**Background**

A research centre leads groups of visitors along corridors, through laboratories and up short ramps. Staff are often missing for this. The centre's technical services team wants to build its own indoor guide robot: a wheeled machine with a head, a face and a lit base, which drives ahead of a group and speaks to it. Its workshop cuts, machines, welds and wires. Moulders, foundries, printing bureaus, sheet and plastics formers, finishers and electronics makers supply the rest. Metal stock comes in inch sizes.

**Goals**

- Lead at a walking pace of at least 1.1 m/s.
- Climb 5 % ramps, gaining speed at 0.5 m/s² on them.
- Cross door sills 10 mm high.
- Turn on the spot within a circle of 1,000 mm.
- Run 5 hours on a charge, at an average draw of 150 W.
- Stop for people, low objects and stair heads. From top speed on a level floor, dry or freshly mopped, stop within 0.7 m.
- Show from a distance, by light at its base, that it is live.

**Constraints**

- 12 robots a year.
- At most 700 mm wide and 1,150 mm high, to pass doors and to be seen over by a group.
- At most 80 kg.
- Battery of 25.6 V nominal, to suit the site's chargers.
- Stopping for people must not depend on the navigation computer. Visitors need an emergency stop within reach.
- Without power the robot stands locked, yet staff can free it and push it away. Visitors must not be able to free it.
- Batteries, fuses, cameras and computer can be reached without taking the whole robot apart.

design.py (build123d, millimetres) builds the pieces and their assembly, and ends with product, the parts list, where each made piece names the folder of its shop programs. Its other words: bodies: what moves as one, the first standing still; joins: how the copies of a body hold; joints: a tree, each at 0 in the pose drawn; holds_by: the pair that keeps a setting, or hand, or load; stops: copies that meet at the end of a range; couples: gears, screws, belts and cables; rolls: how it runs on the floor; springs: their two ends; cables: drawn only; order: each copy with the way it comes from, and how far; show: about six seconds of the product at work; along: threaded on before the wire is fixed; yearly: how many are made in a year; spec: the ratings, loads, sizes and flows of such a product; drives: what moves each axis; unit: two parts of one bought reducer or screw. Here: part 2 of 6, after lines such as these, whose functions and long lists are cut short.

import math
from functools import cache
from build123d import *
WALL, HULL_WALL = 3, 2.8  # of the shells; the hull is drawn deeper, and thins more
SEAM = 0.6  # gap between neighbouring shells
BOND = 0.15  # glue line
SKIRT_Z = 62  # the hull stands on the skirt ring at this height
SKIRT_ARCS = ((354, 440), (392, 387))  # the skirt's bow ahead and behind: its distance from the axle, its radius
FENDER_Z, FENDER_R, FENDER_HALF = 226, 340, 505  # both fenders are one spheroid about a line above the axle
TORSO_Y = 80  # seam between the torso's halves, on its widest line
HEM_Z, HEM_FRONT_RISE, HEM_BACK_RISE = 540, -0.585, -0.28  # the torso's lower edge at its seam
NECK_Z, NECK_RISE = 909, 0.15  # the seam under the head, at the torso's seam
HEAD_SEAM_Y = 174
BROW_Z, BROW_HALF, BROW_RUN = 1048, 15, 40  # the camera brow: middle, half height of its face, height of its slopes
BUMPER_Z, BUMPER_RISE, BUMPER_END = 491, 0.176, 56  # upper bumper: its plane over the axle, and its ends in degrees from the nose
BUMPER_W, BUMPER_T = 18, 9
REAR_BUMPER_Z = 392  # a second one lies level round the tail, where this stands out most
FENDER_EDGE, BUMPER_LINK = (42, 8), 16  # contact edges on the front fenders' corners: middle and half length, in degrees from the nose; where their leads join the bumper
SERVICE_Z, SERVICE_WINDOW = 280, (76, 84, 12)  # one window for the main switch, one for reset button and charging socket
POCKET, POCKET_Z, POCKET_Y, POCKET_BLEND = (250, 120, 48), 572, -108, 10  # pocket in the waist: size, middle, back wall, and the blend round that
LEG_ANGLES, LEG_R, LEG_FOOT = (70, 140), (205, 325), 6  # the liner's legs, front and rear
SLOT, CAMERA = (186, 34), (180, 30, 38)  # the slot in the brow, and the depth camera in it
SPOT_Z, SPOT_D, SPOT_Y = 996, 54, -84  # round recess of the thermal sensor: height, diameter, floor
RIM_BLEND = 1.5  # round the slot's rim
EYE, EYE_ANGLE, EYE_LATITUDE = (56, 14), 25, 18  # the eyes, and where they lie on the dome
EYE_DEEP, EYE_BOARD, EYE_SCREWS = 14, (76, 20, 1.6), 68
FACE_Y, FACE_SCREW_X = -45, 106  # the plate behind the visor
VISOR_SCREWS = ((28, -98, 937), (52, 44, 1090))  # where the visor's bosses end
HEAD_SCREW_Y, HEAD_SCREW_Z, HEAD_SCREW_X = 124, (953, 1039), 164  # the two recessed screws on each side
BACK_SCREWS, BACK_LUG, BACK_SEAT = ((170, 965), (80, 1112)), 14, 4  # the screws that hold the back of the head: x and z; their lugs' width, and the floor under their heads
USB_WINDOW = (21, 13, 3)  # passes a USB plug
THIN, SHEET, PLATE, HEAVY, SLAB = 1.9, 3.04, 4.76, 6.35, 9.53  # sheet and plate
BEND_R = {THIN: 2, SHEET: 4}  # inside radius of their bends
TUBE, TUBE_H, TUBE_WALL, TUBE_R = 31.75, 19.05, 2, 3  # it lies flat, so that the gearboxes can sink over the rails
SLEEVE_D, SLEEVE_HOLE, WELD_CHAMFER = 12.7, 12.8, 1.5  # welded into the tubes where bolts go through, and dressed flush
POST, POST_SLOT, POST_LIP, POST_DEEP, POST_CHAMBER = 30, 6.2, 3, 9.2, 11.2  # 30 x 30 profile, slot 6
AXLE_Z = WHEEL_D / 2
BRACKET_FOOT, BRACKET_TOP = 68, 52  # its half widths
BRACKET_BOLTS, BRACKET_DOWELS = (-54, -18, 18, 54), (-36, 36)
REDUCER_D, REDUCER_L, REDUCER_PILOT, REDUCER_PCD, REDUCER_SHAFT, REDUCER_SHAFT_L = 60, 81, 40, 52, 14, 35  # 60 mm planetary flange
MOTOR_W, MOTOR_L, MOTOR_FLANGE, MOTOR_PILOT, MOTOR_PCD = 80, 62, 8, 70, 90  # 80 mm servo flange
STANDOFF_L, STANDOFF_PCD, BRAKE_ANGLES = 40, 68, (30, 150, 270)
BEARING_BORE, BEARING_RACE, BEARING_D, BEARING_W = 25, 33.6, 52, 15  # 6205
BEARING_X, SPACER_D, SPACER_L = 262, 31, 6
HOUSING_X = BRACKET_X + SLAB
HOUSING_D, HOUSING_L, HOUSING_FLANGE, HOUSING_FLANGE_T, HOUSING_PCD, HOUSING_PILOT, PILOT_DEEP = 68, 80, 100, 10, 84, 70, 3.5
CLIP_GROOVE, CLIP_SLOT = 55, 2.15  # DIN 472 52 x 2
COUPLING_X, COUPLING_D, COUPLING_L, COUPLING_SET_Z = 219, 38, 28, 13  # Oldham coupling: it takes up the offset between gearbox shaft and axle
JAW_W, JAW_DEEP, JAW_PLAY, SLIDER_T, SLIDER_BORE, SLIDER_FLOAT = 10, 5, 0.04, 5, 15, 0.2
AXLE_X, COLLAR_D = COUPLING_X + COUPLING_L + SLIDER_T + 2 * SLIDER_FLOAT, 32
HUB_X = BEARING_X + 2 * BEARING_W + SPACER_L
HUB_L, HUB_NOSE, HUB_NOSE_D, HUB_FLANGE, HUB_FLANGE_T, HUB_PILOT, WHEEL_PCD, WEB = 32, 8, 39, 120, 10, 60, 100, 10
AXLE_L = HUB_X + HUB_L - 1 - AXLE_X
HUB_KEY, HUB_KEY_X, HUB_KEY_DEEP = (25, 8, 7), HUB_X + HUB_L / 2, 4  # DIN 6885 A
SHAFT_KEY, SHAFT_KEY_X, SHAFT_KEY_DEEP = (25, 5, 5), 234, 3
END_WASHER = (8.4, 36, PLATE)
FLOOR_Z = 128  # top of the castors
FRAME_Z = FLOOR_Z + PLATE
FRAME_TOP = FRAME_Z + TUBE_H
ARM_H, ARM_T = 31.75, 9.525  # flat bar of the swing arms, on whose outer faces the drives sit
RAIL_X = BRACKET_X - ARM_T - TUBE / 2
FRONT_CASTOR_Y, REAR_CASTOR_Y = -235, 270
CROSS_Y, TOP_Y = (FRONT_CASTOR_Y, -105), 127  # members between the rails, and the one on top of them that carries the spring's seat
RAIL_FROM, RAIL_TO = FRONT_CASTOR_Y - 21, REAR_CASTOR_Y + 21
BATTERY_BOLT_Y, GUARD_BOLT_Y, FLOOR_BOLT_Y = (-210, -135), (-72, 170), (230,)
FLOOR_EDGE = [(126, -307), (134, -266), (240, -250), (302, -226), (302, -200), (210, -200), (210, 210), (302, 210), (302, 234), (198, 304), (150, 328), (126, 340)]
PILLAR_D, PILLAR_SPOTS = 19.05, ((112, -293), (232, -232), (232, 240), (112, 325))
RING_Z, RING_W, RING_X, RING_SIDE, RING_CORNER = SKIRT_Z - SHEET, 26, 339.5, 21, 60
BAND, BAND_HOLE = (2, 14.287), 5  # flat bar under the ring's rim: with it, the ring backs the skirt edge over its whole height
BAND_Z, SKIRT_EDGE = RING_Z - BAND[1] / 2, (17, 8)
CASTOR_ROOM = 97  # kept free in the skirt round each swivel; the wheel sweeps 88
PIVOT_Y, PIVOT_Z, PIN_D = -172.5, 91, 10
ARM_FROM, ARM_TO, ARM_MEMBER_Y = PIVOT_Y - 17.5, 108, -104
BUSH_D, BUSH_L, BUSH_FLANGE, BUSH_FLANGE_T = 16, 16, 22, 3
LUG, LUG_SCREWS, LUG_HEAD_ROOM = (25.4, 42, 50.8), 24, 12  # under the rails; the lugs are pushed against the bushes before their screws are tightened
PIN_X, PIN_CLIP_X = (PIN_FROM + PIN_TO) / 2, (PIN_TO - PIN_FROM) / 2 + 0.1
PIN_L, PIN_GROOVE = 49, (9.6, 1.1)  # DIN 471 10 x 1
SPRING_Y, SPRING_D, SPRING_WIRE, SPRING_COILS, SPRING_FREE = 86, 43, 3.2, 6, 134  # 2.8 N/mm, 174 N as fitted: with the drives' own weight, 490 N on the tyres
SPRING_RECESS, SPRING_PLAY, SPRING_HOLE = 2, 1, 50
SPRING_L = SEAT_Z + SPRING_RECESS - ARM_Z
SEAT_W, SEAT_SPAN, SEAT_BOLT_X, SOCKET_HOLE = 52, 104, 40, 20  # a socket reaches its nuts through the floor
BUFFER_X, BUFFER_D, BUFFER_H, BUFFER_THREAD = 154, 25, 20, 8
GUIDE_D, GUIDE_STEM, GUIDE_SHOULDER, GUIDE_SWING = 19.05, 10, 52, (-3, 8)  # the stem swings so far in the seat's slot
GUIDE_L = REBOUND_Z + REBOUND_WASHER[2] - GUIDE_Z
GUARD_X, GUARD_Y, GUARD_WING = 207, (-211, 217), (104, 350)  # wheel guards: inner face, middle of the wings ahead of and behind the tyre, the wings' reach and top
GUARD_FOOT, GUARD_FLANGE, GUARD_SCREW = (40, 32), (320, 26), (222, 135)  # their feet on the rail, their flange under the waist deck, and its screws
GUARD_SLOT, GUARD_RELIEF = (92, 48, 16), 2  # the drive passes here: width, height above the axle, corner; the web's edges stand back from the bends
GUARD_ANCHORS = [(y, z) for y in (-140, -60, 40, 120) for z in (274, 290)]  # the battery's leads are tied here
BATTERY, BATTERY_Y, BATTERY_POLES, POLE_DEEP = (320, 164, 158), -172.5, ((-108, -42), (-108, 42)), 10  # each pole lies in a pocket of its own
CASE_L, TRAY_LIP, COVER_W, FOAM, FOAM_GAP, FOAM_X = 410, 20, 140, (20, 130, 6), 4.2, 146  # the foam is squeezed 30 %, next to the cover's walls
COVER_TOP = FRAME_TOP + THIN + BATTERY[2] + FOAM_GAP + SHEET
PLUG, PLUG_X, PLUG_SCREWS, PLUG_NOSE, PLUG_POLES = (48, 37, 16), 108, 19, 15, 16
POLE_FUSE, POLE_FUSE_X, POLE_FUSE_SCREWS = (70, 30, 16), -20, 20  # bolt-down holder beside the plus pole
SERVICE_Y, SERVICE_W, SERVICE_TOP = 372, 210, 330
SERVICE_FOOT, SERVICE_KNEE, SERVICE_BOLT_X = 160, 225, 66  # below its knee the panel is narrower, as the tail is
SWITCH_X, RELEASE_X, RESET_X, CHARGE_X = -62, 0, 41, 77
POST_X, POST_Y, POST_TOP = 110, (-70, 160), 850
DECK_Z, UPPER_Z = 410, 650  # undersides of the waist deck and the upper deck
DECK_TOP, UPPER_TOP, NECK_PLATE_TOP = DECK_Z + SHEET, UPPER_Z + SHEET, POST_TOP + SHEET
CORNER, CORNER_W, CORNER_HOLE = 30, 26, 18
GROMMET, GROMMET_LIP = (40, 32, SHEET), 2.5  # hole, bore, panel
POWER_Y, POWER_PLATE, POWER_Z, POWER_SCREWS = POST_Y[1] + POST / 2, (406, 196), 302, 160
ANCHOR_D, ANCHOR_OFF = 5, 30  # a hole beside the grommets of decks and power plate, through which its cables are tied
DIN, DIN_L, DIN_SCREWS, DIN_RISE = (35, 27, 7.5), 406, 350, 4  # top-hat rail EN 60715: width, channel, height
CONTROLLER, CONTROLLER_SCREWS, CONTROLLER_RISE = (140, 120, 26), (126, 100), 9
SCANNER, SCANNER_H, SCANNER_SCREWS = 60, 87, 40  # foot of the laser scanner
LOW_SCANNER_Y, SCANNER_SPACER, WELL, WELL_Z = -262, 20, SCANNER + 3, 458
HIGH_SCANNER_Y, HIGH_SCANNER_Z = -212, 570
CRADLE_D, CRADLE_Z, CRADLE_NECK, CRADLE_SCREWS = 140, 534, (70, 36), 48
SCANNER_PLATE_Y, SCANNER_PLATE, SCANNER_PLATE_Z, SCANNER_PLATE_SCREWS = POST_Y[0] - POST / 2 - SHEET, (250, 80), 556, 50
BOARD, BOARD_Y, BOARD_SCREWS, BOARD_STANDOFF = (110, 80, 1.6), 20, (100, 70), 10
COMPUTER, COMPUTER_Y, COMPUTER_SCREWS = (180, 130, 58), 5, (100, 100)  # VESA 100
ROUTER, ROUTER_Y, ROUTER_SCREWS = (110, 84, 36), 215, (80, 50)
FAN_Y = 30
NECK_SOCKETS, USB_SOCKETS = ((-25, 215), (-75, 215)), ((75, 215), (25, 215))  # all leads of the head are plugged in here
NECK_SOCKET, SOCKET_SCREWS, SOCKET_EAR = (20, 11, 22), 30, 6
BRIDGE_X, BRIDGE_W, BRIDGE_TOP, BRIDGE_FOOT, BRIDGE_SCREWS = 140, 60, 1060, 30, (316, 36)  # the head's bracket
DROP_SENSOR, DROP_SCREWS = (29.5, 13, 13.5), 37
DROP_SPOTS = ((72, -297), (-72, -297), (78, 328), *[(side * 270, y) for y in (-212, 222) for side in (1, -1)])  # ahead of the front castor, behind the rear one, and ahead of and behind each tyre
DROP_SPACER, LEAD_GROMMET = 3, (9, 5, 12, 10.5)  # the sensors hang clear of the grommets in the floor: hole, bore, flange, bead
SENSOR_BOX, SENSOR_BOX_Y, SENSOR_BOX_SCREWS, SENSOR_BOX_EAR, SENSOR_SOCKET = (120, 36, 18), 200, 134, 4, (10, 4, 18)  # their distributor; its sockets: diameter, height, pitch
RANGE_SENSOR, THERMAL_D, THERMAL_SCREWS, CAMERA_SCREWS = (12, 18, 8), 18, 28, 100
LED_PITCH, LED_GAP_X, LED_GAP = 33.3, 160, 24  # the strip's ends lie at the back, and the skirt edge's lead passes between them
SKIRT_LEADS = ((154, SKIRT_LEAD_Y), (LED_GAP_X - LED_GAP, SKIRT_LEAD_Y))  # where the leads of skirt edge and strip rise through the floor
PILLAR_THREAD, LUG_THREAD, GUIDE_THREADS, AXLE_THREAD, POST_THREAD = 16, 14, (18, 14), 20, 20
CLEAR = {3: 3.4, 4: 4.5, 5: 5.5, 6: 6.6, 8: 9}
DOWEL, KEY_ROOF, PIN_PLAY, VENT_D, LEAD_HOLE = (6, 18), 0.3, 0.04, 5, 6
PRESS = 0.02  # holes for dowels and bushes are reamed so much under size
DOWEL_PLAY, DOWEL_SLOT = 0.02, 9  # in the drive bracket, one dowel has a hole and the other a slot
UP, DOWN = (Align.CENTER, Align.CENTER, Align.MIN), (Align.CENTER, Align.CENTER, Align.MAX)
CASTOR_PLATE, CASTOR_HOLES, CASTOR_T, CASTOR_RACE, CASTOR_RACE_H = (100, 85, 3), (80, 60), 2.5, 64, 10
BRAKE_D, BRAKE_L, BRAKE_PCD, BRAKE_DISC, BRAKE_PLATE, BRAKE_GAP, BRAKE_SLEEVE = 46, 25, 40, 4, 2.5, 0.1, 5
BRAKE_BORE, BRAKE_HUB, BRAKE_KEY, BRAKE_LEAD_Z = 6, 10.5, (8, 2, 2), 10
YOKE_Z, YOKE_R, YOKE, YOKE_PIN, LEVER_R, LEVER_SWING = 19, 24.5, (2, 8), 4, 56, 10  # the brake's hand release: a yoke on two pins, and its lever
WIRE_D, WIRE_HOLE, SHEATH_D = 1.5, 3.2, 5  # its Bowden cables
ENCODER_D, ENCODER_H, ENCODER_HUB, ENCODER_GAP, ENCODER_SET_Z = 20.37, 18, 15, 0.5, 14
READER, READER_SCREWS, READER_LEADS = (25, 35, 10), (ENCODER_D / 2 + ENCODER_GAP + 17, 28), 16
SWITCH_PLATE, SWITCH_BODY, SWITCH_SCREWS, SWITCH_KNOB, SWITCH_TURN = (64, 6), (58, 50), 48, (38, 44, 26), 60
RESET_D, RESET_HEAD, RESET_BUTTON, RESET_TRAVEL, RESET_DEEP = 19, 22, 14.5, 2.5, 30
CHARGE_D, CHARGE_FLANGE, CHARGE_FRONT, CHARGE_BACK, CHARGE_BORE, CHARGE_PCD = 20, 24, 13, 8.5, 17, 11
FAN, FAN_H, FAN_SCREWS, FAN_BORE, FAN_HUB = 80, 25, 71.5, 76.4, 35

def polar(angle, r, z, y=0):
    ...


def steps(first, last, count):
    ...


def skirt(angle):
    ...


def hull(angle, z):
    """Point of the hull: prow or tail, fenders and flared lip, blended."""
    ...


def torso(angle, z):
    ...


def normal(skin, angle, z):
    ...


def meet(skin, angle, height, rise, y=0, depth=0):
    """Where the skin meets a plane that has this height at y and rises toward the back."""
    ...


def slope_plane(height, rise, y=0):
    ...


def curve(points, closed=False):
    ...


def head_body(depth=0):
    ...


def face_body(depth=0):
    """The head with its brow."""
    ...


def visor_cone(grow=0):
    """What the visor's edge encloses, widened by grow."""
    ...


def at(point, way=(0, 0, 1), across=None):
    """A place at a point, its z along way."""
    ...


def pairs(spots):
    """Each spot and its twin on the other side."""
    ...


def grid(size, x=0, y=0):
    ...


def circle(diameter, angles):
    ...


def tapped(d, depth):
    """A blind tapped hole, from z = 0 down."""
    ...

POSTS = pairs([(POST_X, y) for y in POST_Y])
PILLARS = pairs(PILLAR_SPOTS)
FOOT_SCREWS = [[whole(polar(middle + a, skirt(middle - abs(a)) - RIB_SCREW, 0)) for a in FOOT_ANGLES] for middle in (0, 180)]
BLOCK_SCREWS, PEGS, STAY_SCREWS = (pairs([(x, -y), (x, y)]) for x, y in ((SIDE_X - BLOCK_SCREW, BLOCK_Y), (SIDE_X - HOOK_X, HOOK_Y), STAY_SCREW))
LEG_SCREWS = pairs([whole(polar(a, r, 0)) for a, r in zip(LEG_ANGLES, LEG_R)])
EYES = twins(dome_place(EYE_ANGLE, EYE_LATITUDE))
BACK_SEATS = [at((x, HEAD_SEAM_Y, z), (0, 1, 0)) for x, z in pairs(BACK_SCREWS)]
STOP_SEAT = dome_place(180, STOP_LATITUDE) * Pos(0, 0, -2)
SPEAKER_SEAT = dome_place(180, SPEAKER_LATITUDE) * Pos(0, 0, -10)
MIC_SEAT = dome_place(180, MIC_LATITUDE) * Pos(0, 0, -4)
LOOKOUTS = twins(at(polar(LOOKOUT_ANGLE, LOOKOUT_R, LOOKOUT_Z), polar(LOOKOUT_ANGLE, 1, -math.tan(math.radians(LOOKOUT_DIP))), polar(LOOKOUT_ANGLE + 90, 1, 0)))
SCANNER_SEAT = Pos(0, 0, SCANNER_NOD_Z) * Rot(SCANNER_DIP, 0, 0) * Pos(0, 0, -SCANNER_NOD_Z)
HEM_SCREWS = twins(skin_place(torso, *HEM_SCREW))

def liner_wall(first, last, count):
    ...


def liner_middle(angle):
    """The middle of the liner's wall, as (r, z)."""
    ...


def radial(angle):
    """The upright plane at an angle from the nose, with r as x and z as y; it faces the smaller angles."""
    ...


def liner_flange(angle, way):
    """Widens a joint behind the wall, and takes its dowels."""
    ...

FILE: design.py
def liner_leg(back):
    angle, r = LEG_ANGLES[back], LEG_R[back]
    wall = [(p.X, p.Y) for p in liner_middle(angle)[2:7]]
    with BuildPart() as leg:
        with BuildSketch(radial(angle)):
            Polygon((r + 9, DECK_TOP), (r + 32, DECK_TOP), *wall, (r + 9, DECK_TOP + 30), align=None)
        extrude(amount=2, both=True)
        with Locations(Location(polar(angle, r + 11, DECK_TOP), (0, 0, angle))):
            Box(22, 44, LEG_FOOT, align=UP)
        with Locations((*LEG_SCREWS[2 * back], DECK_TOP)):
            Cylinder(CLEAR[5] / 2, LEG_FOOT, align=UP, mode=Mode.SUBTRACT)
    return leg.part


@cache
def make_front_left_liner():
    behind = []
    for angle in steps(-6, 66, 12):  # what lies behind the wall
        wall = [polar(angle, p.X, p.Y) for p in liner_middle(abs(angle))]
        behind.append(Wire([curve(wall), *Wire.make_polygon([wall[-1], polar(angle, 60, wall[-1].Z), polar(angle, 60, wall[0].Z - 20), polar(angle, wall[0].Y / -math.cos(math.radians(angle)), wall[0].Z - 20), wall[0]], close=False).edges()]))
    back_wall = Plane((0, POCKET_Y, POCKET_Z), x_dir=(1, 0, 0), z_dir=(0, -1, 0))
    with BuildPart() as pocket:
        with BuildSketch(back_wall.offset(-WALL)):
            RectangleRounded(POCKET[0] + 2 * WALL, POCKET[1] + 2 * WALL, POCKET[2] + WALL)
        extrude(amount=160)
        with BuildSketch(Plane.XY.offset(WELL_Z)):
            with Locations((0, LOW_SCANNER_Y)):
                RectangleRounded(WELL + 2 * WALL, WELL + 2 * WALL, 8 + WALL)
        extrude(amount=46)
        with Locations(LOOKOUTS[0] * Pos(0, 0, 1.5)):  # seat of a drop sensor
            Box(DROP_SCREWS + 9, DROP_SENSOR[1] + 2 * WALL, 25, align=UP)
        split(bisect_by=Plane.YZ)
        add(Solid.make_loft(behind), mode=Mode.INTERSECT)
    with BuildPart() as liner:
        add(liner_wall(0, 90, 18))
        add(pocket.part)
        add([liner_leg(0), liner_flange(0, -1), liner_flange(90, 1)])
        with Locations(LOOKOUTS[0]):
            Box(DROP_SENSOR[0] + SEAM, DROP_SENSOR[1] + SEAM, 30, align=UP, mode=Mode.SUBTRACT)
            with GridLocations(DROP_SCREWS, 0, 2, 1):
                Cylinder(1.15, 10.2, align=UP, mode=Mode.SUBTRACT)  # pilots for screws 2.9
        with BuildSketch(back_wall):
            RectangleRounded(*POCKET)
        extrude(amount=160, mode=Mode.SUBTRACT)
        fillet([edge for edge in liner.edges() if abs(edge.bounding_box().min.Y - POCKET_Y) + edge.bounding_box().size.Y < 0.01 and edge.center().X > 1], POCKET_BLEND)
        with Locations((0, POCKET_Y, SCANNER_PLATE_Z)):  # the cradle's neck passes here
            Box(CRADLE_NECK[0] + 3, 20, CRADLE_NECK[1] + 3, mode=Mode.SUBTRACT)
        with BuildSketch(Plane.XY.offset(DECK_TOP)):  # well for the lower scanner
            with Locations((0, LOW_SCANNER_Y)):
                RectangleRounded(WELL, WELL, 8)
        extrude(amount=92, mode=Mode.SUBTRACT)
    return liner.part


def make_front_right_liner():
    return mirror(make_front_left_liner(), Plane.YZ)


@cache
def make_rear_left_liner():
    corner = meet(torso, 90, HEM_Z, 0)
    corner = 90 + math.degrees(math.atan2(corner.Y, corner.X))  # where the torso's halves meet
    with BuildPart() as liner:
        add(liner_wall(90, corner, 5))
        add(liner_wall(corner, 180, 15))
        add([liner_leg(1), liner_flange(90, -1), liner_flange(180, 1)])
        with Locations(HEM_SCREWS[0] * Pos(0, 0, -WALL - BOND)):  # tab for the screw at the torso's hem
            Cylinder(5.5, 9, align=DOWN)
            with Locations((0, 0, -1)):
                Box(24, 18, 8, align=DOWN)
            Cylinder(2.5, 9, align=DOWN, mode=Mode.SUBTRACT)  # for a heat-set insert M4
    return liner.part


def make_rear_right_liner():
    return mirror(make_rear_left_liner(), Plane.YZ)


def make_cradle():
    """Carries the upper scanner on a seat that slopes forward."""
    low, reach = CRADLE_Z - HIGH_SCANNER_Z, SCANNER_PLATE_Y - HIGH_SCANNER_Y
    neck_z = SCANNER_PLATE_Z - HIGH_SCANNER_Z
    with BuildPart() as cradle:
        with BuildSketch(Plane.XY.offset(low)):
            SlotOverall(CRADLE_D, 84)
        extrude(amount=64)
        fillet(cradle.edges().group_by(Axis.Z)[0], 30)
        fillet(cradle.edges().group_by(Axis.Z)[-1], 22)
        with BuildSketch(Plane.XZ):
            with Locations((0, neck_z)):
                RectangleRounded(*CRADLE_NECK, 5)
        extrude(amount=-reach)
        with BuildSketch(Plane(SCANNER_SEAT)):
            Rectangle(SCANNER + 2, CRADLE_D)
        extrude(amount=60, mode=Mode.SUBTRACT)
        with BuildSketch(Plane(SCANNER_SEAT).offset(-5)):  # hollow from below
            RectangleRounded(52, 52, 5)
        extrude(amount=-50, mode=Mode.SUBTRACT)
        with Locations(SCANNER_SEAT):
            with Locations(*grid((SCANNER_SCREWS, SCANNER_SCREWS))):
                Cylinder(CLEAR[3] / 2, 12, mode=Mode.SUBTRACT)
            Cylinder(11, 12, mode=Mode.SUBTRACT)  # the scanner's leads leave downward and through the neck
        with Locations(at((0, 20, neck_z - 3), (0, 1, 0), (1, 0, 0))):
            Box(28, 18, reach, align=UP, mode=Mode.SUBTRACT)
        with Locations(*[at((x, reach, neck_z), (0, 1, 0)) for x in (-CRADLE_SCREWS / 2, CRADLE_SCREWS / 2)]):
            Cylinder(2.5, 11, align=DOWN, mode=Mode.SUBTRACT)  # for heat-set inserts M4
    return cradle.part


# ---------------------------------------------------------------- Head
@cache
def head_wall():
    with BuildPart() as wall:
        add(head_body())
        add(head_body(WALL), mode=Mode.SUBTRACT)
        split(bisect_by=slope_plane(NECK_Z + SEAM, NECK_RISE, TORSO_Y))
    return wall.part


def seam_plane(y):
    return Plane((0, y, 0), x_dir=(1, 0, 0), z_dir=(0, 1, 0))


def make_head_front():
    (low_x, low_y, low_z), (top_x, top_y, top_z) = VISOR_SCREWS
    with BuildPart() as lining:  # ledge behind the visor's edge
        add(visor_cone(8))
        add(visor_cone(-5), mode=Mode.SUBTRACT)
        add(head_body(2), mode=Mode.INTERSECT)
        add(head_body(6.5), mode=Mode.SUBTRACT)
    with BuildPart() as opening:
        add(visor_cone(SEAM / 2))
        add(head_body(WALL + SEAM), mode=Mode.SUBTRACT)
    with BuildPart() as fittings:  # tabs for the visor's screws, bosses for the side screws, lugs for the back half
        with Locations(*pairs([(low_x, low_y + 2, low_z - 11)])):
            Box(14, 4, 38)
        with Locations(*pairs([(low_x, low_y + 4, low_z - 30)])):
            Box(14, 60, 5, align=(Align.CENTER, Align.MAX, Align.MAX))
        with Locations(*pairs([(top_x, top_y + 2, top_z - 8)])):
            Box(14, 4, 60, align=UP)
        with Locations(*[at((side * BRIDGE_X, HEAD_SCREW_Y, z), (side, 0, 0)) for side in (1, -1) for z in HEAD_SCREW_Z]):
            Cylinder(8.5, 90, align=UP)
        with BuildSketch(Plane.XZ.offset(-HEAD_SEAM_Y)):
            for x, z in pairs(BACK_SCREWS):
                SlotCenterPoint(Vector(x, z) + Vector(x, z - NECK_Z).normalized() * 20, (x, z), BACK_LUG)
        extrude(amount=12)
        add(head_body(1), mode=Mode.INTERSECT)
    with BuildPart() as lip:  # laps under the back half
        with Locations((0, HEAD_SEAM_Y, NECK_Z + 20)):
            Box(500, 16, 300, align=UP)
        add(head_body(2), mode=Mode.INTERSECT)
        add(head_body(6.5), mode=Mode.SUBTRACT)
    with BuildPart() as lap:
        with Locations((0, HEAD_SEAM_Y, NECK_Z)):
            Box(500, 20, 300, align=(Align.CENTER, Align.MIN, Align.MIN))
        add(head_body(WALL + 0.3), mode=Mode.SUBTRACT)
    with BuildPart() as head:
        add(head_wall())
        split(bisect_by=seam_plane(HEAD_SEAM_Y), keep=Keep.BOTTOM)
        add(visor_cone(-SEAM), mode=Mode.SUBTRACT)
        add(lining.part)
        add(opening.part, mode=Mode.SUBTRACT)
        add(lip.part)
        add(lap.part, mode=Mode.SUBTRACT)
        add(fittings.part)
        with Locations(*[at(p, (0, 1, 0)) for p in pairs(VISOR_SCREWS)]):
            Cylinder(CLEAR[3] / 2, 4, align=UP, mode=Mode.SUBTRACT)
        with Locations(*[at((side * HEAD_SCREW_X, HEAD_SCREW_Y, z), (side, 0, 0)) for side in (1, -1) for z in HEAD_SCREW_Z]):
            Cylinder(5.5, 60, align=UP, mode=Mode.SUBTRACT)
            Cylinder(CLEAR[4] / 2, 40, align=DOWN, mode=Mode.SUBTRACT)
        with Locations(*BACK_SEATS):
            Cylinder(2.5, 12, align=DOWN, mode=Mode.SUBTRACT)  # for heat-set inserts M4
    return head.part


def make_head_back():
    """With the stop button, loudspeaker, microphone and air outlet"""
    with BuildPart() as seats:
        with Locations(SPEAKER_SEAT * Pos(0, 0, -4)):
            Cylinder(31.5, 20, align=UP)
            Cylinder(28.6, 4, align=UP, mode=Mode.SUBTRACT)
            Cylinder(25, 20, align=UP, mode=Mode.SUBTRACT)
        with Locations(STOP_SEAT * Pos(0, 0, -WALL)):
            Cylinder(21, 8, align=UP)
        with Locations(MIC_SEAT * Pos(0, 0, -4)):
            Cylinder(7.5, 10, align=UP)
            Cylinder(4.9, 4, align=UP, mode=Mode.SUBTRACT)
        with Locations(*BACK_SEATS):
            Cylinder(BACK_LUG / 2, 100, align=UP)
        add(head_body(1), mode=Mode.INTERSECT)
    with BuildPart() as head:
        add(head_wall())
        split(bisect_by=seam_plane(HEAD_SEAM_Y))
        add(seats.part)
        with Locations(STOP_SEAT):
            Cylinder(17, 10, align=UP, mode=Mode.SUBTRACT)
            Cylinder(22.3 / 2, 20, mode=Mode.SUBTRACT)  # standard hole for 22 mm controls
        with Locations(*[seat * Pos(0, 0, BACK_SEAT) for seat in BACK_SEATS]):
            Cylinder(4.5, 100, align=UP, mode=Mode.SUBTRACT)
            Cylinder(CLEAR[4] / 2, BACK_SEAT, align=DOWN, mode=Mode.SUBTRACT)
        with Locations(MIC_SEAT):
            Cylinder(1.25, 20, mode=Mode.SUBTRACT)
        with BuildSketch(Plane(SPEAKER_SEAT)):
            Circle(2.5)
            with PolarLocations(9.5, 6):
                Circle(2.5)
            with PolarLocations(19, 12):
                Circle(2.5)
        extrude(amount=20, mode=Mode.SUBTRACT)
        with BuildSketch(Plane.XZ.offset(-220)):
            with Locations(*pairs([(80, 990)])):
                with GridLocations(0, 10, 1, 6):
                    SlotOverall(56, 5)
        extrude(amount=-100, mode=Mode.SUBTRACT)
    return head.part


def make_visor():
    brow, spot = Plane((0, -70, BROW_Z), x_dir=(1, 0, 0), z_dir=(0, -1, 0)), at((0, SPOT_Y, SPOT_Z), (0, -1, 0))
    bosses = [at(p, (0, -1, 0)) for p in pairs([*VISOR_SCREWS, (FACE_SCREW_X, FACE_Y, BROW_Z)])]
    with BuildPart() as fittings:
        with BuildSketch(brow):
            SlotOverall(SLOT[0] + 5, SLOT[1] + 5)
        extrude(amount=40)
        with Locations(spot * Pos(0, 0, -WALL)):
            Cone(13, 13 + 1.25 * 30, 30, align=UP)
        with Locations(*bosses):
            Cylinder(5, 90, align=UP)
        with Locations(*[eye * Pos(0, 0, -EYE_DEEP) for eye in EYES]):
            Box(EYE_BOARD[0], EYE_BOARD[1] + 1, 20, align=UP)
        add(face_body(1.5), mode=Mode.INTERSECT)
    with BuildPart() as visor:
        add(face_body())
        add(face_body(WALL), mode=Mode.SUBTRACT)
        add(visor_cone(-SEAM / 2), mode=Mode.INTERSECT)
        add(fittings.part)
        with Locations(spot):
            Cone(11, SPOT_D / 2, 13, align=UP, mode=Mode.SUBTRACT)
            Cylinder(9.3, 10, mode=Mode.SUBTRACT)
            with Locations((0, 0, 13)):
                Cylinder(SPOT_D / 2, 20, align=UP, mode=Mode.SUBTRACT)
        with BuildSketch(brow.offset(-10)):
            SlotOverall(*SLOT)
        extrude(amount=60, mode=Mode.SUBTRACT)
        skin = visor.faces().sort_by(SortBy.AREA)[-1]
        fillet(skin.inner_wires().sort_by(SortBy.LENGTH)[-1].edges(), RIM_BLEND)
        with Locations(*bosses):
            Cylinder(2, 8, align=UP, mode=Mode.SUBTRACT)  # for heat-set inserts M3
        for eye in EYES:
            for size, low, high in (((EYE[0] + 0.4, EYE[1] + 0.4), -5, 5), ((EYE[0] - 4, EYE[1] - 4), -9, 0), ((EYE[0] + 6, EYE[1] + 3), -EYE_DEEP, -8)):
                with BuildSketch(Plane(eye).offset(low)):
                    SlotOverall(*size)
                extrude(amount=high - low, mode=Mode.SUBTRACT)
            with Locations(*[eye * Pos(x, 0, -EYE_DEEP) for x in (-EYE_SCREWS / 2, EYE_SCREWS / 2)]):
                Cylinder(0.85, 6.5, align=UP, mode=Mode.SUBTRACT)  # pilots for screws 2.2
    return visor.part


def make_eye_diffuser():
    with BuildPart() as diffuser:
        with BuildSketch():
            SlotOverall(*EYE)
        extrude(amount=3)
    return diffuser.part


def make_eye_board():
    with BuildPart() as board:
        Box(*EYE_BOARD, align=UP)
        with GridLocations(EYE_SCREWS, 0, 2, 1):
            Hole(1.2)
    return board.part


def make_face_plate():
    """Carries the depth camera and the thermal sensor"""
    drop = SPOT_Z - BROW_Z
    with BuildPart() as plate:
        with BuildSketch() as outline:
            SlotOverall(2 * FACE_SCREW_X + 20, 28)
            with Locations((0, drop / 2 - 8)):
                Rectangle(44, 16 - drop)
            fillet(outline.vertices().group_by(Axis.Y)[0], 6)
            with Locations(*pairs([(FACE_SCREW_X, 0), (CAMERA_SCREWS / 2, 0), (THERMAL_SCREWS / 2, drop)])):
                Circle(CLEAR[3] / 2, mode=Mode.SUBTRACT)
            with Locations((0, 0), Location((0, drop), 90)):
                RectangleRounded(*USB_WINDOW, mode=Mode.SUBTRACT)
        extrude(amount=SHEET)
    return plate.part


# ---------------------------------------------------------------- Rubber edges and lights, bought to length
def contact_edge(middle, height, rise, half=BUMPER_END):
    """Lies on the hull, to both sides of the angle middle, in a plane that rises toward the back."""
    sections = []
    ends = [(0, 1), (0.6, 0.93), (1.1, 0.72), (1.45, 0.35)]
    for angle, size in [(-half - a, s) for a, s in ends[:0:-1]] + [(a, 1) for a in steps(-half, half, half // 2)] + [(half + a, s) for a, s in ends[1:]]:
        before, point, after = (meet(hull, middle + angle + step, height, rise) for step in (-1, 0, 1))
        out = normal(hull, middle + angle, point.Z)
        up = out.cross(after - before).normalized() * (BUMPER_W / 2 * size)
        sections.append(Wire([Edge.make_three_point_arc(point - up, point + out * BUMPER_T * size, point + up), Edge.make_line(point + up, point - up)]))
    with BuildPart() as bumper:
        for part in (sections[:4], sections[3:-3], sections[-4:]):
            add(Solid.make_loft(part))
    return bumper.part


def make_bumper():
    return contact_edge(0, BUMPER_Z, BUMPER_RISE)


def make_rear_bumper():
    return contact_edge(180, REAR_BUMPER_Z, 0)


def make_corner_edge():
    """The left one; turned over, it is the right one."""
    return contact_edge(FENDER_EDGE[0], FENDER_Z, 0, FENDER_EDGE[1])


def skirt_outline(inside=0, side=None):
    """The outline of the skirt ring, drawn in by so much."""
    x = RING_X - (inside if side is None else side)
    with BuildSketch() as outline:
        with BuildLine():
            ends = [way * (length - radius + math.sqrt((radius + 1 - inside) ** 2 - x**2)) for way, (length, radius) in zip((-1, 1), SKIRT_ARCS)]
            for way, end, (length, _) in zip((-1, 1), ends, SKIRT_ARCS):
                ThreePointArc((-x, end), (0, way * (length + 1 - inside)), (x, end))
                Line((way * x, ends[0]), (way * x, ends[1]))
        make_face()
        fillet(outline.vertices(), RING_CORNER - inside)
    return outline.sketch


def tail_rim(x, inside, z):
    """A place on the skirt ring's outline at the tail, drawn in by so much; its z points inward."""
    length, radius = SKIRT_ARCS[1]
    out = Vector(x, math.sqrt((radius + 1 - inside) ** 2 - x**2))
    return at(out + Vector(0, length - radius, z), -out)


def make_skirt_edge():
    """Contact edge round the skirt."""
    high, thick = SKIRT_EDGE
    with BuildPart() as edge:
        with BuildSketch(Plane.XY.offset(SKIRT_Z - high)):
            add(skirt_outline(-thick))
        extrude(amount=high)
        fillet(edge.edges().filter_by(Axis.Z, reverse=True), 5)
        extrude(skirt_outline(), amount=SKIRT_Z, mode=Mode.SUBTRACT)
    return edge.part


def make_led_strip():
    """Stuck under the skirt ring; its LEDs look at the floor."""
    line = skirt_outline(8.5).wire()
    count = round(line.length / LED_PITCH)
    with BuildPart() as strip:
        with BuildSketch(Plane.XY.offset(RING_Z)):
            add(skirt_outline(4.5))
            add(skirt_outline(12.5), mode=Mode.SUBTRACT)
        extrude(amount=-3)
        with Locations(*[at(line @ (k / count) + Vector(0, 0, RING_Z - 3), across=line % (k / count)) for k in range(count)]):
            Box(5, 5, 1.6, align=DOWN)
        with Locations((LED_GAP_X, 350, RING_Z)):
            Box(LED_GAP, 100, 20, mode=Mode.SUBTRACT)
    return strip.part


# ---------------------------------------------------------------- Frame and floor
def tube(length, sleeves=(), vents=()):
    """Rectangular tube along x, with holes for crush sleeves, and vents for welding in its top."""
    with BuildPart() as bar:
        with BuildSketch(Plane.YZ):
            RectangleRounded(TUBE, TUBE_H, TUBE_R)
            RectangleRounded(TUBE - 2 * TUBE_WALL, TUBE_H - 2 * TUBE_WALL, TUBE_R - TUBE_WALL, mode=Mode.SUBTRACT)
        extrude(amount=length / 2, both=True)
        for x in sleeves:
            with Locations((x, 0, 0)):
                Hole(SLEEVE_HOLE / 2)
        for x in vents:
            with Locations((x, 0, TUBE_H / 2)):
                Hole(VENT_D / 2, 2 * TUBE_WALL)
    return bar.part


def bent(path, thick):
    """Section of a sheet that is bent square along a middle line, with the shop's inside radius."""
    with BuildSketch() as section:
        with BuildLine():
            FilletPolyline(*path, radius=BEND_R[thick] + thick / 2)
        trace(line_width=thick)
    return section.sketch


RAIL_MIDDLE = (RAIL_FROM + RAIL_TO) / 2
RAIL_L, CROSS_L, TOP_L = RAIL_TO - RAIL_FROM, 2 * RAIL_X - TUBE, 2 * RAIL_X + TUBE
LUG_BOLT_Y = (PIVOT_Y - LUG_SCREWS / 2, PIVOT_Y + LUG_SCREWS / 2)
RAIL_BOLT_Y = BATTERY_BOLT_Y + LUG_BOLT_Y + GUARD_BOLT_Y + FLOOR_BOLT_Y
LUG_BOLTS, GUARD_BOLTS, FLOOR_BOLTS = (pairs([(RAIL_X, y) for y in ys]) for ys in (LUG_BOLT_Y, GUARD_BOLT_Y, FLOOR_BOLT_Y))
SEAT_BOLTS, SERVICE_BOLTS, BUFFERS = (pairs([spot]) for spot in ((SEAT_BOLT_X, TOP_Y), (SERVICE_BOLT_X, REAR_CASTOR_Y), (BUFFER_X, SPRING_Y)))
TUBES = {  # length, sleeves, vents
    "Side rail": (RAIL_L, [y - RAIL_MIDDLE for y in RAIL_BOLT_Y], []),
    "Cross member": (CROSS_L, [], [0]),
    "Rear member": (CROSS_L, [x for x, _ in SERVICE_BOLTS], [0]),
    "Top member": (TOP_L, [x for x, _ in SEAT_BOLTS], []),
    "Front arm member": (TOP_L, [], [0]),
    "Rear arm member": (TOP_L, [0], [BUFFER_X / 2]),
}
FRONT_CASTOR_BOLTS, REAR_CASTOR_BOLTS = (grid(CASTOR_HOLES[::-1], 0, y) for y in (FRONT_CASTOR_Y, REAR_CASTOR_Y))
SENSOR_BOX_BOLTS = pairs([(SENSOR_BOX_SCREWS / 2, SENSOR_BOX_Y)])
DROP_BOLTS = [(x + side * DROP_SCREWS / 2, y) for x, y in DROP_SPOTS for side in (1, -1)]


def make_side_rail():
    return tube(*TUBES["Side rail"])


def make_cross_member():
    return tube(*TUBES["Cross member"])


def make_rear_member():
    return tube(*TUBES["Rear member"])


def make_top_member():
    return tube(*TUBES["Top member"])


def make_crush_sleeve():
    with BuildPart() as sleeve:
        Cylinder(SLEEVE_D / 2, TUBE_H, align=UP)
        chamfer(sleeve.edges().filter_by(GeomType.CIRCLE), WELD_CHAMFER)
        Hole(CLEAR[6] / 2)
    return sleeve.part


def make_floor_plate():
    with BuildPart() as floor:
        with BuildSketch() as outline:
            Polygon(*FLOOR_EDGE, *[(-x, y) for x, y in FLOOR_EDGE[::-1]], align=None)
            fillet(outline.vertices(), 4)
        extrude(amount=PLATE)
        for spots, d in ((POSTS + PILLARS + pairs([(RAIL_X, y) for y in RAIL_BOLT_Y]) + SERVICE_BOLTS + BUFFERS, CLEAR[6]), (FRONT_CASTOR_BOLTS + REAR_CASTOR_BOLTS, CLEAR[8]), (DROP_BOLTS, 3), (SENSOR_BOX_BOLTS, 4),
                         (DROP_SPOTS + SKIRT_LEADS, LEAD_GROMMET[0]), (SEAT_BOLTS, SOCKET_HOLE), ([(0, SPRING_Y)], SPRING_HOLE)):
            with Locations(*spots):
                Hole(d / 2)
    return floor.part


def make_pillar():
    with BuildPart() as pillar:
        Cylinder(PILLAR_D / 2, FLOOR_Z - SKIRT_Z, align=UP)
        chamfer(pillar.edges().filter_by(GeomType.CIRCLE), 0.5)
        with Locations(at((0, 0, FLOOR_Z - SKIRT_Z)), at((0, 0, 0), (0, 0, -1))):
            add(tapped(6, PILLAR_THREAD), mode=Mode.SUBTRACT)
    return pillar.part

def make_skirt_ring():
    with BuildPart() as ring:
        with BuildSketch():
            add(skirt_outline())
            add(skirt_outline(RING_W, RING_SIDE), mode=Mode.SUBTRACT)
            for x, y in PILLARS:  # ears for the pillars
                angle = math.degrees(math.atan2(x, -y))
                edge = polar(angle, skirt(angle) - RING_W / 2 - 2, 0)
                SlotCenterPoint(((edge.X + x) / 2, (edge.Y + y) / 2), (x, y), RING_W - 2)
            with Locations(*BLOCK_SCREWS):
                Circle(8)
            with Locations((0, FRONT_CASTOR_Y), (0, REAR_CASTOR_Y)):
                Circle(CASTOR_ROOM, mode=Mode.SUBTRACT)
        extrude(amount=SHEET)
        for spots, d in ((PILLARS, 6), (FOOT_SCREWS[0] + FOOT_SCREWS[1], 5), (BLOCK_SCREWS, 4)):
            with Locations(*spots):
                Hole(CLEAR[d] / 2)
    return ring.part


def make_skirt_band():
    """The left half; turned over, it is the right half. Its middle lies on z = 0."""
    with BuildPart() as band:
        with BuildSketch():
            add(skirt_outline())
            add(skirt_outline(BAND[0]), mode=Mode.SUBTRACT)
            split(bisect_by=Plane.YZ.offset(SEAM))
        extrude(amount=BAND[1] / 2, both=True)
        with Locations(tail_rim(LED_GAP_X, 0, 0)):  # for the skirt edge's lead
            Cylinder(BAND_HOLE / 2, 4 * BAND[0], mode=Mode.SUBTRACT)
    return band.part


def guard_flange(root, middle, reach):
    """Section of a flange that leaves the web at x = root, stands at x = middle, and reaches to y = reach."""
    along, across = math.copysign(THIN / 2, middle - root), math.copysign(THIN / 2, reach)
    outer, inner = (middle + along, THIN / 2 - across), (middle - along, THIN / 2 + across)
    with BuildSketch() as section:
        Polygon((root, outer[1]), outer, (outer[0], reach), (inner[0], reach), inner, (root, inner[1]), align=None)
        for corner, radius in ((outer, BEND_R[THIN] + THIN), (inner, BEND_R[THIN])):
            fillet(section.vertices().sort_by_distance(corner)[0], radius)
    return section.sketch


@cache
def make_left_wheel_guard():
    """Walls the wheel off from the harness, and props the waist deck. Its web lies on z = 0, x runs to the tail, and y is the height above the floor."""
    (front, rear), (reach, wing_top), (slot, slot_top, corner) = GUARD_Y, GUARD_WING, GUARD_SLOT
    middle, back = THIN / 2, BEND_R[THIN] + THIN / 2 + GUARD_RELIEF
    low, high, half = FRAME_TOP + middle, DECK_Z - middle, GUARD_FLANGE[0] / 2
    with BuildPart() as guard:
        with BuildSketch():
            Polygon((front + back, low + back), (rear - back, low + back), (rear - back, wing_top), (half, high - back), (-half, high - back), (front + back, wing_top), align=None)
            with Locations((0, AXLE_Z + slot_top)):
                RectangleRounded(slot, AXLE_Z, corner, align=(Align.CENTER, Align.MAX), mode=Mode.SUBTRACT)
            with Locations(*GUARD_ANCHORS):
                Circle(ANCHOR_D / 2, mode=Mode.SUBTRACT)
        extrude(amount=THIN)
        with BuildSketch(Plane.XZ.offset(-wing_top)):
            for y, way in ((front, 1), (rear, -1)):
                add(guard_flange(y + way * back, y, reach))
        extrude(amount=wing_top - low - back, dir=(0, -1, 0))
        with BuildSketch(Plane.YZ):
            add(guard_flange(high - back, high, GUARD_FLANGE[1]))
        extrude(amount=half, both=True)
        with BuildSketch(*[Plane.YZ.offset(y) for y in GUARD_BOLT_Y]):
            add(guard_flange(low + back, low, -GUARD_FOOT[1]))
        extrude(amount=GUARD_FOOT[0] / 2, both=True)
        tips = (reach, GUARD_FLANGE[1], -GUARD_FOOT[1])
        fillet([e for e in guard.edges() if e.length < 2 * THIN and round(e.center().Z) in tips], 6)
        with Locations(*[at((y, low, RAIL_X - GUARD_X), (0, 1, 0)) for y in GUARD_BOLT_Y]):
            Cylinder(CLEAR[6] / 2, THIN, mode=Mode.SUBTRACT)
        with Locations(*[at((side * GUARD_SCREW[1], high, GUARD_SCREW[0] - GUARD_X), (0, 1, 0)) for side in (1, -1)]):
            Cylinder(CLEAR[6] / 2, THIN, mode=Mode.SUBTRACT)  # for M5, with play for two bends
    return guard.part


def make_right_wheel_guard():
    return mirror(make_left_wheel_guard(), Plane.YZ)


# ---------------------------------------------------------------- Suspension of the drives
def make_swing_arm():
    """x runs to the tail, from under the axle."""
    with BuildPart() as arm:
        with Locations((ARM_FROM, 0)):
            Box(ARM_TO - ARM_FROM, ARM_H, ARM_T, align=(Align.MIN, Align.CENTER, Align.MIN))
        with Locations((PIVOT_Y, 0)):
            Hole((BUSH_D - PRESS) / 2)
        chamfer(arm.edges().filter_by(GeomType.CIRCLE), 0.5)
        with Locations(*[(x, 0) for x in BRACKET_BOLTS]):
            Hole(4)  # M8
        with Locations(*[(x, 0) for x in BRACKET_DOWELS]):
            Hole((DOWEL[0] - PRESS) / 2)
    return arm.part


def make_front_arm_member():
    return tube(*TUBES["Front arm member"])


def make_rear_arm_member():
    return tube(*TUBES["Rear arm member"])


def make_pivot_lug():
    with BuildPart() as lug:
        Box(*LUG, align=UP)
        with Locations(at((0, 0, FLOOR_Z - PIVOT_Z), (1, 0, 0))):
            Hole(PIN_D / 2)  # 10 H7
        chamfer(lug.edges().filter_by(GeomType.CIRCLE), 0.5)
        with Locations(*[at((0, side * LUG_SCREWS / 2, 0), (0, 0, -1)) for side in (1, -1)]):
            add(tapped(6, LUG_THREAD), mode=Mode.SUBTRACT)
    return lug.part


def make_pivot_pin():
    with BuildPart() as pin:
        Cylinder((PIN_D - PIN_PLAY) / 2, PIN_L)
        chamfer(pin.edges().filter_by(GeomType.CIRCLE), 0.5)
        with BuildSketch(Plane.XZ):
            with Locations(*[(PIN_GROOVE[0] / 2, side * (PIN_CLIP_X + PIN_GROOVE[1] / 2)) for side in (1, -1)]):
                Rectangle(1, PIN_GROOVE[1], align=(Align.MIN, Align.CENTER))
        revolve(axis=Axis.Z, mode=Mode.SUBTRACT)
    return pin.part


def make_spring_guide():
    """The washers on its stem catch the arms when the wheels hang."""
    with BuildPart() as guide:
        Cylinder(GUIDE_D / 2, GUIDE_SHOULDER, align=UP)
        Cylinder(GUIDE_STEM / 2, GUIDE_L, align=UP)
        chamfer(guide.edges().filter_by(GeomType.CIRCLE).filter_by(lambda e: e.radius > GUIDE_STEM / 2 + 1), 0.5)
        with Locations(at((0, 0, 0), (0, 0, -1))):
            add(tapped(6, GUIDE_THREADS[0]), mode=Mode.SUBTRACT)
        with Locations((0, 0, GUIDE_L)):
            add(tapped(6, GUIDE_THREADS[1]), mode=Mode.SUBTRACT)
    return guide.part


def make_arm_spring():
    with BuildPart() as spring:
        Cylinder(SPRING_D / 2, SPRING_L, align=UP)
        Hole(SPRING_D / 2 - SPRING_WIRE)
    return spring.part


def make_spring_spigot():
    return make_washer(CLEAR[6], SPRING_D - 2 * SPRING_WIRE - SPRING_PLAY, HEAVY)


def seat_outline():
    with BuildSketch() as outline:
        with Locations((0, TOP_Y)):
            Rectangle(SEAT_W, TOP_Y - SPRING_Y + SEAT_W / 2, align=(Align.CENTER, Align.MAX))
            Rectangle(SEAT_SPAN, TUBE)
        fillet(outline.vertices(), 6)
        with Locations((0, SPRING_Y + sum(GUIDE_SWING) / 2)):
            SlotCenterToCenter(GUIDE_SWING[1] - GUIDE_SWING[0], GUIDE_STEM + 1, rotation=90, mode=Mode.SUBTRACT)
        with Locations(*SEAT_BOLTS):
            Circle(CLEAR[6] / 2, mode=Mode.SUBTRACT)
    return outline.sketch


def make_spring_seat():
    """The spring sits in a recess under its front end."""
    with BuildPart() as seat:
        extrude(seat_outline(), amount=HEAVY)
        with Locations((0, SPRING_Y)):
            Cylinder((SPRING_D + SPRING_PLAY) / 2, SPRING_RECESS, align=UP, mode=Mode.SUBTRACT)
    return seat.part


def make_bump_buffer():
    with BuildPart() as buffer:
        Cylinder(BUFFER_D / 2, BUFFER_H, align=DOWN)
        Hole(3, BUFFER_THREAD)  # M6
    return buffer.part


# ---------------------------------------------------------------- Drive: z runs out along the axle, y points up
BRACKET_ROW = PIVOT_Z - AXLE_Z
QUARTERS = (45, 135, 225, 315)
REDUCER_BOLTS, MOTOR_BOLTS, HOUSING_BOLTS = (circle(d, QUARTERS) for d in (REDUCER_PCD, MOTOR_PCD, HOUSING_PCD))
WHEEL_BOLTS = circle(WHEEL_PCD, range(36, 360, 72))
BRAKE_BOLTS, STANDOFFS = circle(BRAKE_PCD, BRAKE_ANGLES), circle(STANDOFF_PCD, BRAKE_ANGLES)
READER_BOLTS = pairs([(READER_SCREWS[1] / 2, READER_SCREWS[0])])


def keyway(key, floor, length):
    """Room for a key along z, on the side of +x."""
    with BuildPart() as slot:
        Box(floor + key[2] + KEY_ROOF, key[1], length, align=(Align.MIN, Align.CENTER, Align.MIN))
    return slot.part


def keyseat(key, floor, z):
    with BuildPart() as seat:
        with BuildSketch(Plane((floor, 0, z), x_dir=(0, 0, 1), z_dir=(1, 0, 0))):
            SlotOverall(*key[:2])
        extrude(amount=key[2])
    return seat.part


HUB_KEY_FLOOR, SHAFT_KEY_FLOOR, BRAKE_KEY_FLOOR = BEARING_BORE / 2 - HUB_KEY_DEEP, REDUCER_SHAFT / 2 - SHAFT_KEY_DEEP, BRAKE_BORE / 2 - 1.2


def bracket_outline():
    half = [(BRACKET_FOOT, BRACKET_ROW - ARM_H / 2), (BRACKET_FOOT, BRACKET_ROW + ARM_H / 2), (BRACKET_TOP, BRACKET_TOP)]
    with BuildSketch() as outline:
        Polygon(*half, *[(-x, y) for x, y in half[::-1]], align=None)
        fillet(outline.vertices(), 6)
    return outline.sketch


def make_drive_bracket():
    with BuildPart() as bracket:
        extrude(bracket_outline(), amount=SLAB)
        with Locations((0, 0, SLAB)):
            CounterBoreHole(REDUCER_PILOT / 2 + 0.01, HOUSING_PILOT / 2, PILOT_DEEP)
        for spots, d in ((REDUCER_BOLTS, CLEAR[5]), (HOUSING_BOLTS, 6), ([(x, BRACKET_ROW) for x in BRACKET_BOLTS], CLEAR[8]), ([(BRACKET_DOWELS[0], BRACKET_ROW)], DOWEL[0] + DOWEL_PLAY)):
            with Locations(*spots):
                Hole(d / 2)
        with BuildSketch():
            with Locations((BRACKET_DOWELS[1], BRACKET_ROW)):
                SlotOverall(DOWEL_SLOT, DOWEL[0] + DOWEL_PLAY)
        extrude(amount=SLAB, mode=Mode.SUBTRACT)
    return bracket.part


def housing_profile():
    """Outside and inside of the bearing housing as (r, z); z = 0 lies on the bracket."""
    pilot, seat, clip = 0.5 - PILOT_DEEP, BEARING_X - HOUSING_X, HUB_X - HOUSING_X
    r, flange = HOUSING_PILOT / 2 - 0.02, HOUSING_FLANGE / 2
    outside = [(r - 0.5, pilot), (r, pilot + 0.5), (r, 0), (flange - 0.5, 0), (flange, 0.5), (flange, HOUSING_FLANGE_T - 0.5), (flange - 0.5, HOUSING_FLANGE_T), (HOUSING_D / 2, HOUSING_FLANGE_T), (HOUSING_D / 2, HOUSING_L - 1), (HOUSING_D / 2 - 1, HOUSING_L)]
    r = BEARING_D / 2
    inside = [(r + 1, HOUSING_L), (r, HOUSING_L - 1), (r, clip + CLIP_SLOT), (CLIP_GROOVE / 2, clip + CLIP_SLOT), (CLIP_GROOVE / 2, clip), (r, clip), (r, seat), (r - 4, seat), (r - 4, 4), (31, 4), (31, pilot)]
    return outside, inside


def turned(points):
    """A profile of (r, z), turned about z."""
    with BuildPart() as piece:
        with BuildSketch(Plane.XZ):
            Polygon(*points, align=None)
        revolve(axis=Axis.Z)
    return piece.part


def make_bearing_housing():
    outside, inside = housing_profile()
    with BuildPart() as housing:
        add(turned(outside + inside))
        with Locations(*HOUSING_BOLTS):
            Hole(CLEAR[6] / 2)
    return housing.part


def make_coupling_hub():
    """Keyed to the gearbox's shaft; its slot lies along y."""
    r, outside = REDUCER_SHAFT / 2 + 0.01, COUPLING_D / 2
    with BuildPart() as hub:
        add(turned([(r, 0.5), (r + 0.5, 0), (outside - 0.5, 0), (outside, 0.5), (outside, COUPLING_L), (r, COUPLING_L)]))
        add(keyway(SHAFT_KEY, SHAFT_KEY_FLOOR, COUPLING_L), mode=Mode.SUBTRACT)
        with Locations((0, 0, COUPLING_L)):
            Box(JAW_W, 2 * COUPLING_D, JAW_DEEP, align=DOWN, mode=Mode.SUBTRACT)
        with Locations(at((0, 0, COUPLING_SET_Z), (-1, 0, 0))):
            Cylinder(2.5, COUPLING_D, align=UP, mode=Mode.SUBTRACT)  # M5
    return hub.part


def make_coupling_slider():
    """Its two tongues cross; the middle of its disc lies on z = 0."""
    with BuildPart() as slider:
        Box(COUPLING_D + 2, COUPLING_D + 2, SLIDER_T)
        Box(JAW_W - JAW_PLAY, COUPLING_D + 2, SLIDER_T / 2 + JAW_DEEP, align=DOWN)
        Box(COUPLING_D + 2, JAW_W - JAW_PLAY, SLIDER_T / 2 + JAW_DEEP, align=UP)
        Cylinder(COUPLING_D / 2, COUPLING_D, mode=Mode.INTERSECT)
        Hole(SLIDER_BORE / 2)
    return slider.part


def axle_profile():
    """From the coupling's end outward: collar, shoulder, bearing seats 25 k6, hub seat."""
    seat, hub, r, collar = BEARING_X - AXLE_X, HUB_X - AXLE_X, BEARING_BORE / 2, COUPLING_D / 2
    return [(collar - 0.5, 0), (collar, 0.5), (collar, seat - 1), (COLLAR_D / 2, seat - 1), (COLLAR_D / 2, seat), (r + 0.005, seat), (r + 0.005, hub - 0.5), (r - 0.015, hub - 0.5), (r - 0.015, AXLE_L - 1), (r - 1.015, AXLE_L)]


def make_stub_axle():
    with BuildPart() as axle:
        add(turned([(0, 0), *axle_profile(), (0, AXLE_L)]))
        Box(2 * COUPLING_D, JAW_W, JAW_DEEP, align=UP, mode=Mode.SUBTRACT)
        add(keyseat(HUB_KEY, HUB_KEY_FLOOR, HUB_KEY_X - AXLE_X), mode=Mode.SUBTRACT)
        with Locations((0, 0, AXLE_L)):
            add(tapped(8, AXLE_THREAD), mode=Mode.SUBTRACT)
    return axle.part


def make_bearing_spacer():
    with BuildPart() as spacer:
        Cylinder(SPACER_D / 2, SPACER_L, align=UP)
        Hole(BEARING_BORE / 2 + 0.1)
    return spacer.part


def hub_profile():
    flange, face, pilot = HUB_FLANGE / 2, HUB_NOSE + HUB_FLANGE_T, HUB_PILOT / 2 - 0.03
    return [(BEARING_RACE / 2 - 0.1, 0), (HUB_NOSE_D / 2, 1), (HUB_NOSE_D / 2, HUB_NOSE), (flange - 0.5, HUB_NOSE), (flange, HUB_NOSE + 0.5), (flange, face - 0.5), (flange - 0.5, face), (pilot, face), (pilot, HUB_L - 1), (pilot - 1, HUB_L)]


def make_wheel_hub():
    r = BEARING_BORE / 2
    with BuildPart() as hub:
        add(turned([(r, 0.5), (r + 0.5, 0), *hub_profile(), (r + 0.5, HUB_L), (r, HUB_L - 0.5)]))
        add(keyway(HUB_KEY, HUB_KEY_FLOOR, HUB_L), mode=Mode.SUBTRACT)
        with Locations(*WHEEL_BOLTS):
            Hole(4)  # M8
    return hub.part


def make_washer(bore, outside, thick):
    with BuildPart() as washer:
        Cylinder(outside / 2, thick, align=UP)
        Hole(bore / 2)
    return washer.part


def make_end_washer():
    return make_washer(*END_WASHER)


def make_encoder_plate():
    with BuildPart() as plate:
        with BuildSketch():
            Circle(MOTOR_W / 2)
            SlotCenterPoint((LEVER_R / 2, 0), (LEVER_R, 0), 14)  # the release cable's sheath stands on this ear
            Circle(ENCODER_D / 2 + 2, mode=Mode.SUBTRACT)
            with Locations((LEVER_R, 0)):
                Circle(WIRE_HOLE / 2, mode=Mode.SUBTRACT)
        extrude(amount=SHEET)
        with Locations(*STANDOFFS):
            Hole(CLEAR[3] / 2)
        with Locations(*READER_BOLTS):
            Hole(1.5)  # M3
    return plate.part


# ---------------------------------------------------------------- Battery case and service panel
CASE_BOLTS = pairs([(RAIL_X, y - BATTERY_Y) for y in BATTERY_BOLT_Y])
LUG_HEADS = [(x, y - BATTERY_Y) for x, y in LUG_BOLTS]
POLE_FUSE_BOLTS = [(POLE_FUSE_X, BATTERY_POLES[0][1] + side * POLE_FUSE_SCREWS / 2) for side in (1, -1)]
PLUG_BOLTS = [(PLUG_X - 30, side * PLUG_SCREWS / 2) for side in (1, -1)]


def make_battery_tray():
    side = BATTERY[1] / 2 + BEND_R[THIN] + THIN / 2
    with BuildPart() as tray:
        with BuildSketch(Plane.YZ):
            add(bent([(-side, TRAY_LIP), (-side, THIN / 2), (side, THIN / 2), (side, TRAY_LIP)], THIN))
        extrude(amount=BATTERY[0] / 2 - 10, both=True)
        with BuildSketch():
            RectangleRounded(CASE_L, COVER_W, 6)
        extrude(amount=THIN)
        with Locations(*CASE_BOLTS):
            Hole(CLEAR[6] / 2)
        with Locations(*LUG_HEADS):
            Hole(LUG_HEAD_ROOM / 2)
    return tray.part


def hat(half, foot, high, thick, wide):
    """A hat section: half its outer width, its feet's reach from the middle, its height."""
    side = [(foot, thick / 2), (half - thick / 2, thick / 2), (half - thick / 2, high - thick / 2)]
    with BuildPart() as piece:
        with BuildSketch(Plane.XZ):
            add(bent(side + [(-x, z) for x, z in side[::-1]], thick))
        extrude(amount=wide / 2, both=True)
        fillet([e for e in piece.edges().filter_by(Axis.Z) if abs(e.center().X) > foot - 0.1], 6)
    return piece.part


def make_battery_cover():
    with BuildPart() as cover:
        add(hat(BATTERY[0] / 2 + 0.5 + SHEET, CASE_L / 2, COVER_TOP - FRAME_TOP - THIN, SHEET, COVER_W))
        for spots, d in ((CASE_BOLTS, CLEAR[6]), (LUG_HEADS, LUG_HEAD_ROOM), (BATTERY_POLES, GROMMET[0]), (PLUG_BOLTS + POLE_FUSE_BOLTS, CLEAR[3])):
            with Locations(*spots):
                Hole(d / 2)
    return cover.part


def make_service_panel():
    with BuildPart() as panel:
        with BuildSketch(Plane.YZ):
            add(bent([(REAR_CASTOR_Y - TUBE / 2, SHEET / 2), (SERVICE_Y - SHEET / 2, SHEET / 2), (SERVICE_Y - SHEET / 2, SERVICE_KNEE - FRAME_TOP)], SHEET))
        extrude(amount=SERVICE_FOOT / 2, both=True)
        fillet(panel.edges().filter_by(Axis.Z).group_by(Axis.Y)[0], 6)
        with Locations(*SERVICE_BOLTS):
            Hole(CLEAR[6] / 2)
        with BuildSketch(Plane.XZ.offset(-SERVICE_Y)):
            with Locations((0, SERVICE_KNEE - FRAME_TOP)):
                RectangleRounded(SERVICE_W, SERVICE_TOP - SERVICE_KNEE, 6, align=(Align.CENTER, Align.MIN))
        extrude(amount=SHEET)
        with BuildSketch(Plane((0, SERVICE_Y, SERVICE_Z - FRAME_TOP), x_dir=(1, 0, 0), z_dir=(0, -1, 0))):
            for spots, d in (([(SWITCH_X, 0)], 12), (grid((SWITCH_SCREWS, SWITCH_SCREWS), SWITCH_X), CLEAR[4]), ([(RELEASE_X, 0), (RESET_X, 0)], RESET_D + 0.2), ([(CHARGE_X, 0)], CHARGE_D + 0.2)):
                with Locations(*spots):
                    Circle(d / 2)
        extrude(amount=SHEET, mode=Mode.SUBTRACT)
    return panel.part


# ---------------------------------------------------------------- Mast and decks
CORNER_BOLTS = pairs([(POST_X + POST / 2 + CORNER_HOLE, y) for y in POST_Y])
DECK_BOLTS = pairs([(GUARD_SCREW[0], side * GUARD_SCREW[1]) for side in (-1, 1)])
LOW_SCANNER_BOLTS = grid((SCANNER_SCREWS, SCANNER_SCREWS), 0, LOW_SCANNER_Y)
BOARD_BOLTS = grid(BOARD_SCREWS, 0, BOARD_Y)
COMPUTER_BOLTS, ROUTER_BOLTS = grid(COMPUTER_SCREWS, 0, COMPUTER_Y), grid(ROUTER_SCREWS, 0, ROUTER_Y)
FAN_BOLTS, BRIDGE_BOLTS = grid((FAN_SCREWS, FAN_SCREWS), 0, FAN_Y), grid(BRIDGE_SCREWS, 0, HEAD_SCREW_Y)
POWER_BOLTS, DIN_BOLTS, CONTROLLER_BOLTS = grid((2 * POST_X, POWER_SCREWS)), pairs([(DIN_SCREWS / 2, DIN_RISE)]), grid(CONTROLLER_SCREWS, 0, CONTROLLER_RISE)
SCANNER_PLATE_BOLTS = grid((2 * POST_X, SCANNER_PLATE_SCREWS))
SOCKET_BOLTS = [(x + side * SOCKET_SCREWS / 2, y) for x, y in NECK_SOCKETS + USB_SOCKETS for side in (1, -1)]


def post_outline():
    face, slot, chamber = POST / 2, POST_SLOT / 2, POST_CHAMBER / 2
    half = [(face, slot), (face - POST_LIP, slot), (face - POST_LIP, chamber), (face - POST_DEEP + 2.9, chamber), (face - POST_DEEP, chamber - 2.9)]
    side = [(face, 1 - face)] + [(x, -y) for x, y in half] + half[::-1] + [(face, face - 1)]
    return [(x * c - y * s, x * s + y * c) for c, s in ((1, 0), (0, 1), (-1, 0), (0, -1)) for x, y in side]


def make_mast_post():
    with BuildPart() as post:
        with BuildSketch():
            Polygon(*post_outline(), align=None)
            Circle(2.5, mode=Mode.SUBTRACT)
        extrude(amount=POST_TOP - FRAME_Z)
        for z, align in ((0, UP), (POST_TOP - FRAME_Z, DOWN)):
            with Locations((0, 0, z)):
                Cylinder(3, POST_THREAD, align=align, mode=Mode.SUBTRACT)  # M6
    return post.part


def make_corner_bracket():
    with BuildPart() as bracket:
        with BuildSketch(Plane.XZ):
            add(bent([(CORNER, THIN / 2), (THIN / 2, THIN / 2), (THIN / 2, CORNER)], THIN))
        extrude(amount=CORNER_W / 2, both=True)
        fillet(bracket.edges().filter_by(Axis.Z).group_by(Axis.X)[-1] + bracket.edges().filter_by(Axis.X).group_by(Axis.Z)[-1], 4)
        with Locations((CORNER_HOLE, 0, 0), at((0, 0, CORNER_HOLE), (1, 0, 0))):
            Hole(CLEAR[5] / 2)
    return bracket.part


def plate(outline, *holes):
    """A sheet of an outline, with holes given as (spots, diameter)."""
    with BuildPart() as sheet:
        with BuildSketch():
            add(outline)
            for spots, d in holes:
                with Locations(*spots):
                    Circle(d / 2, mode=Mode.SUBTRACT)
        extrude(amount=SHEET)
    return sheet.part


def grommet_holes(spots, inward=1):
    return (spots, GROMMET[0]), ([(x - inward * math.copysign(ANCHOR_OFF, x), y) for x, y in spots], ANCHOR_D)
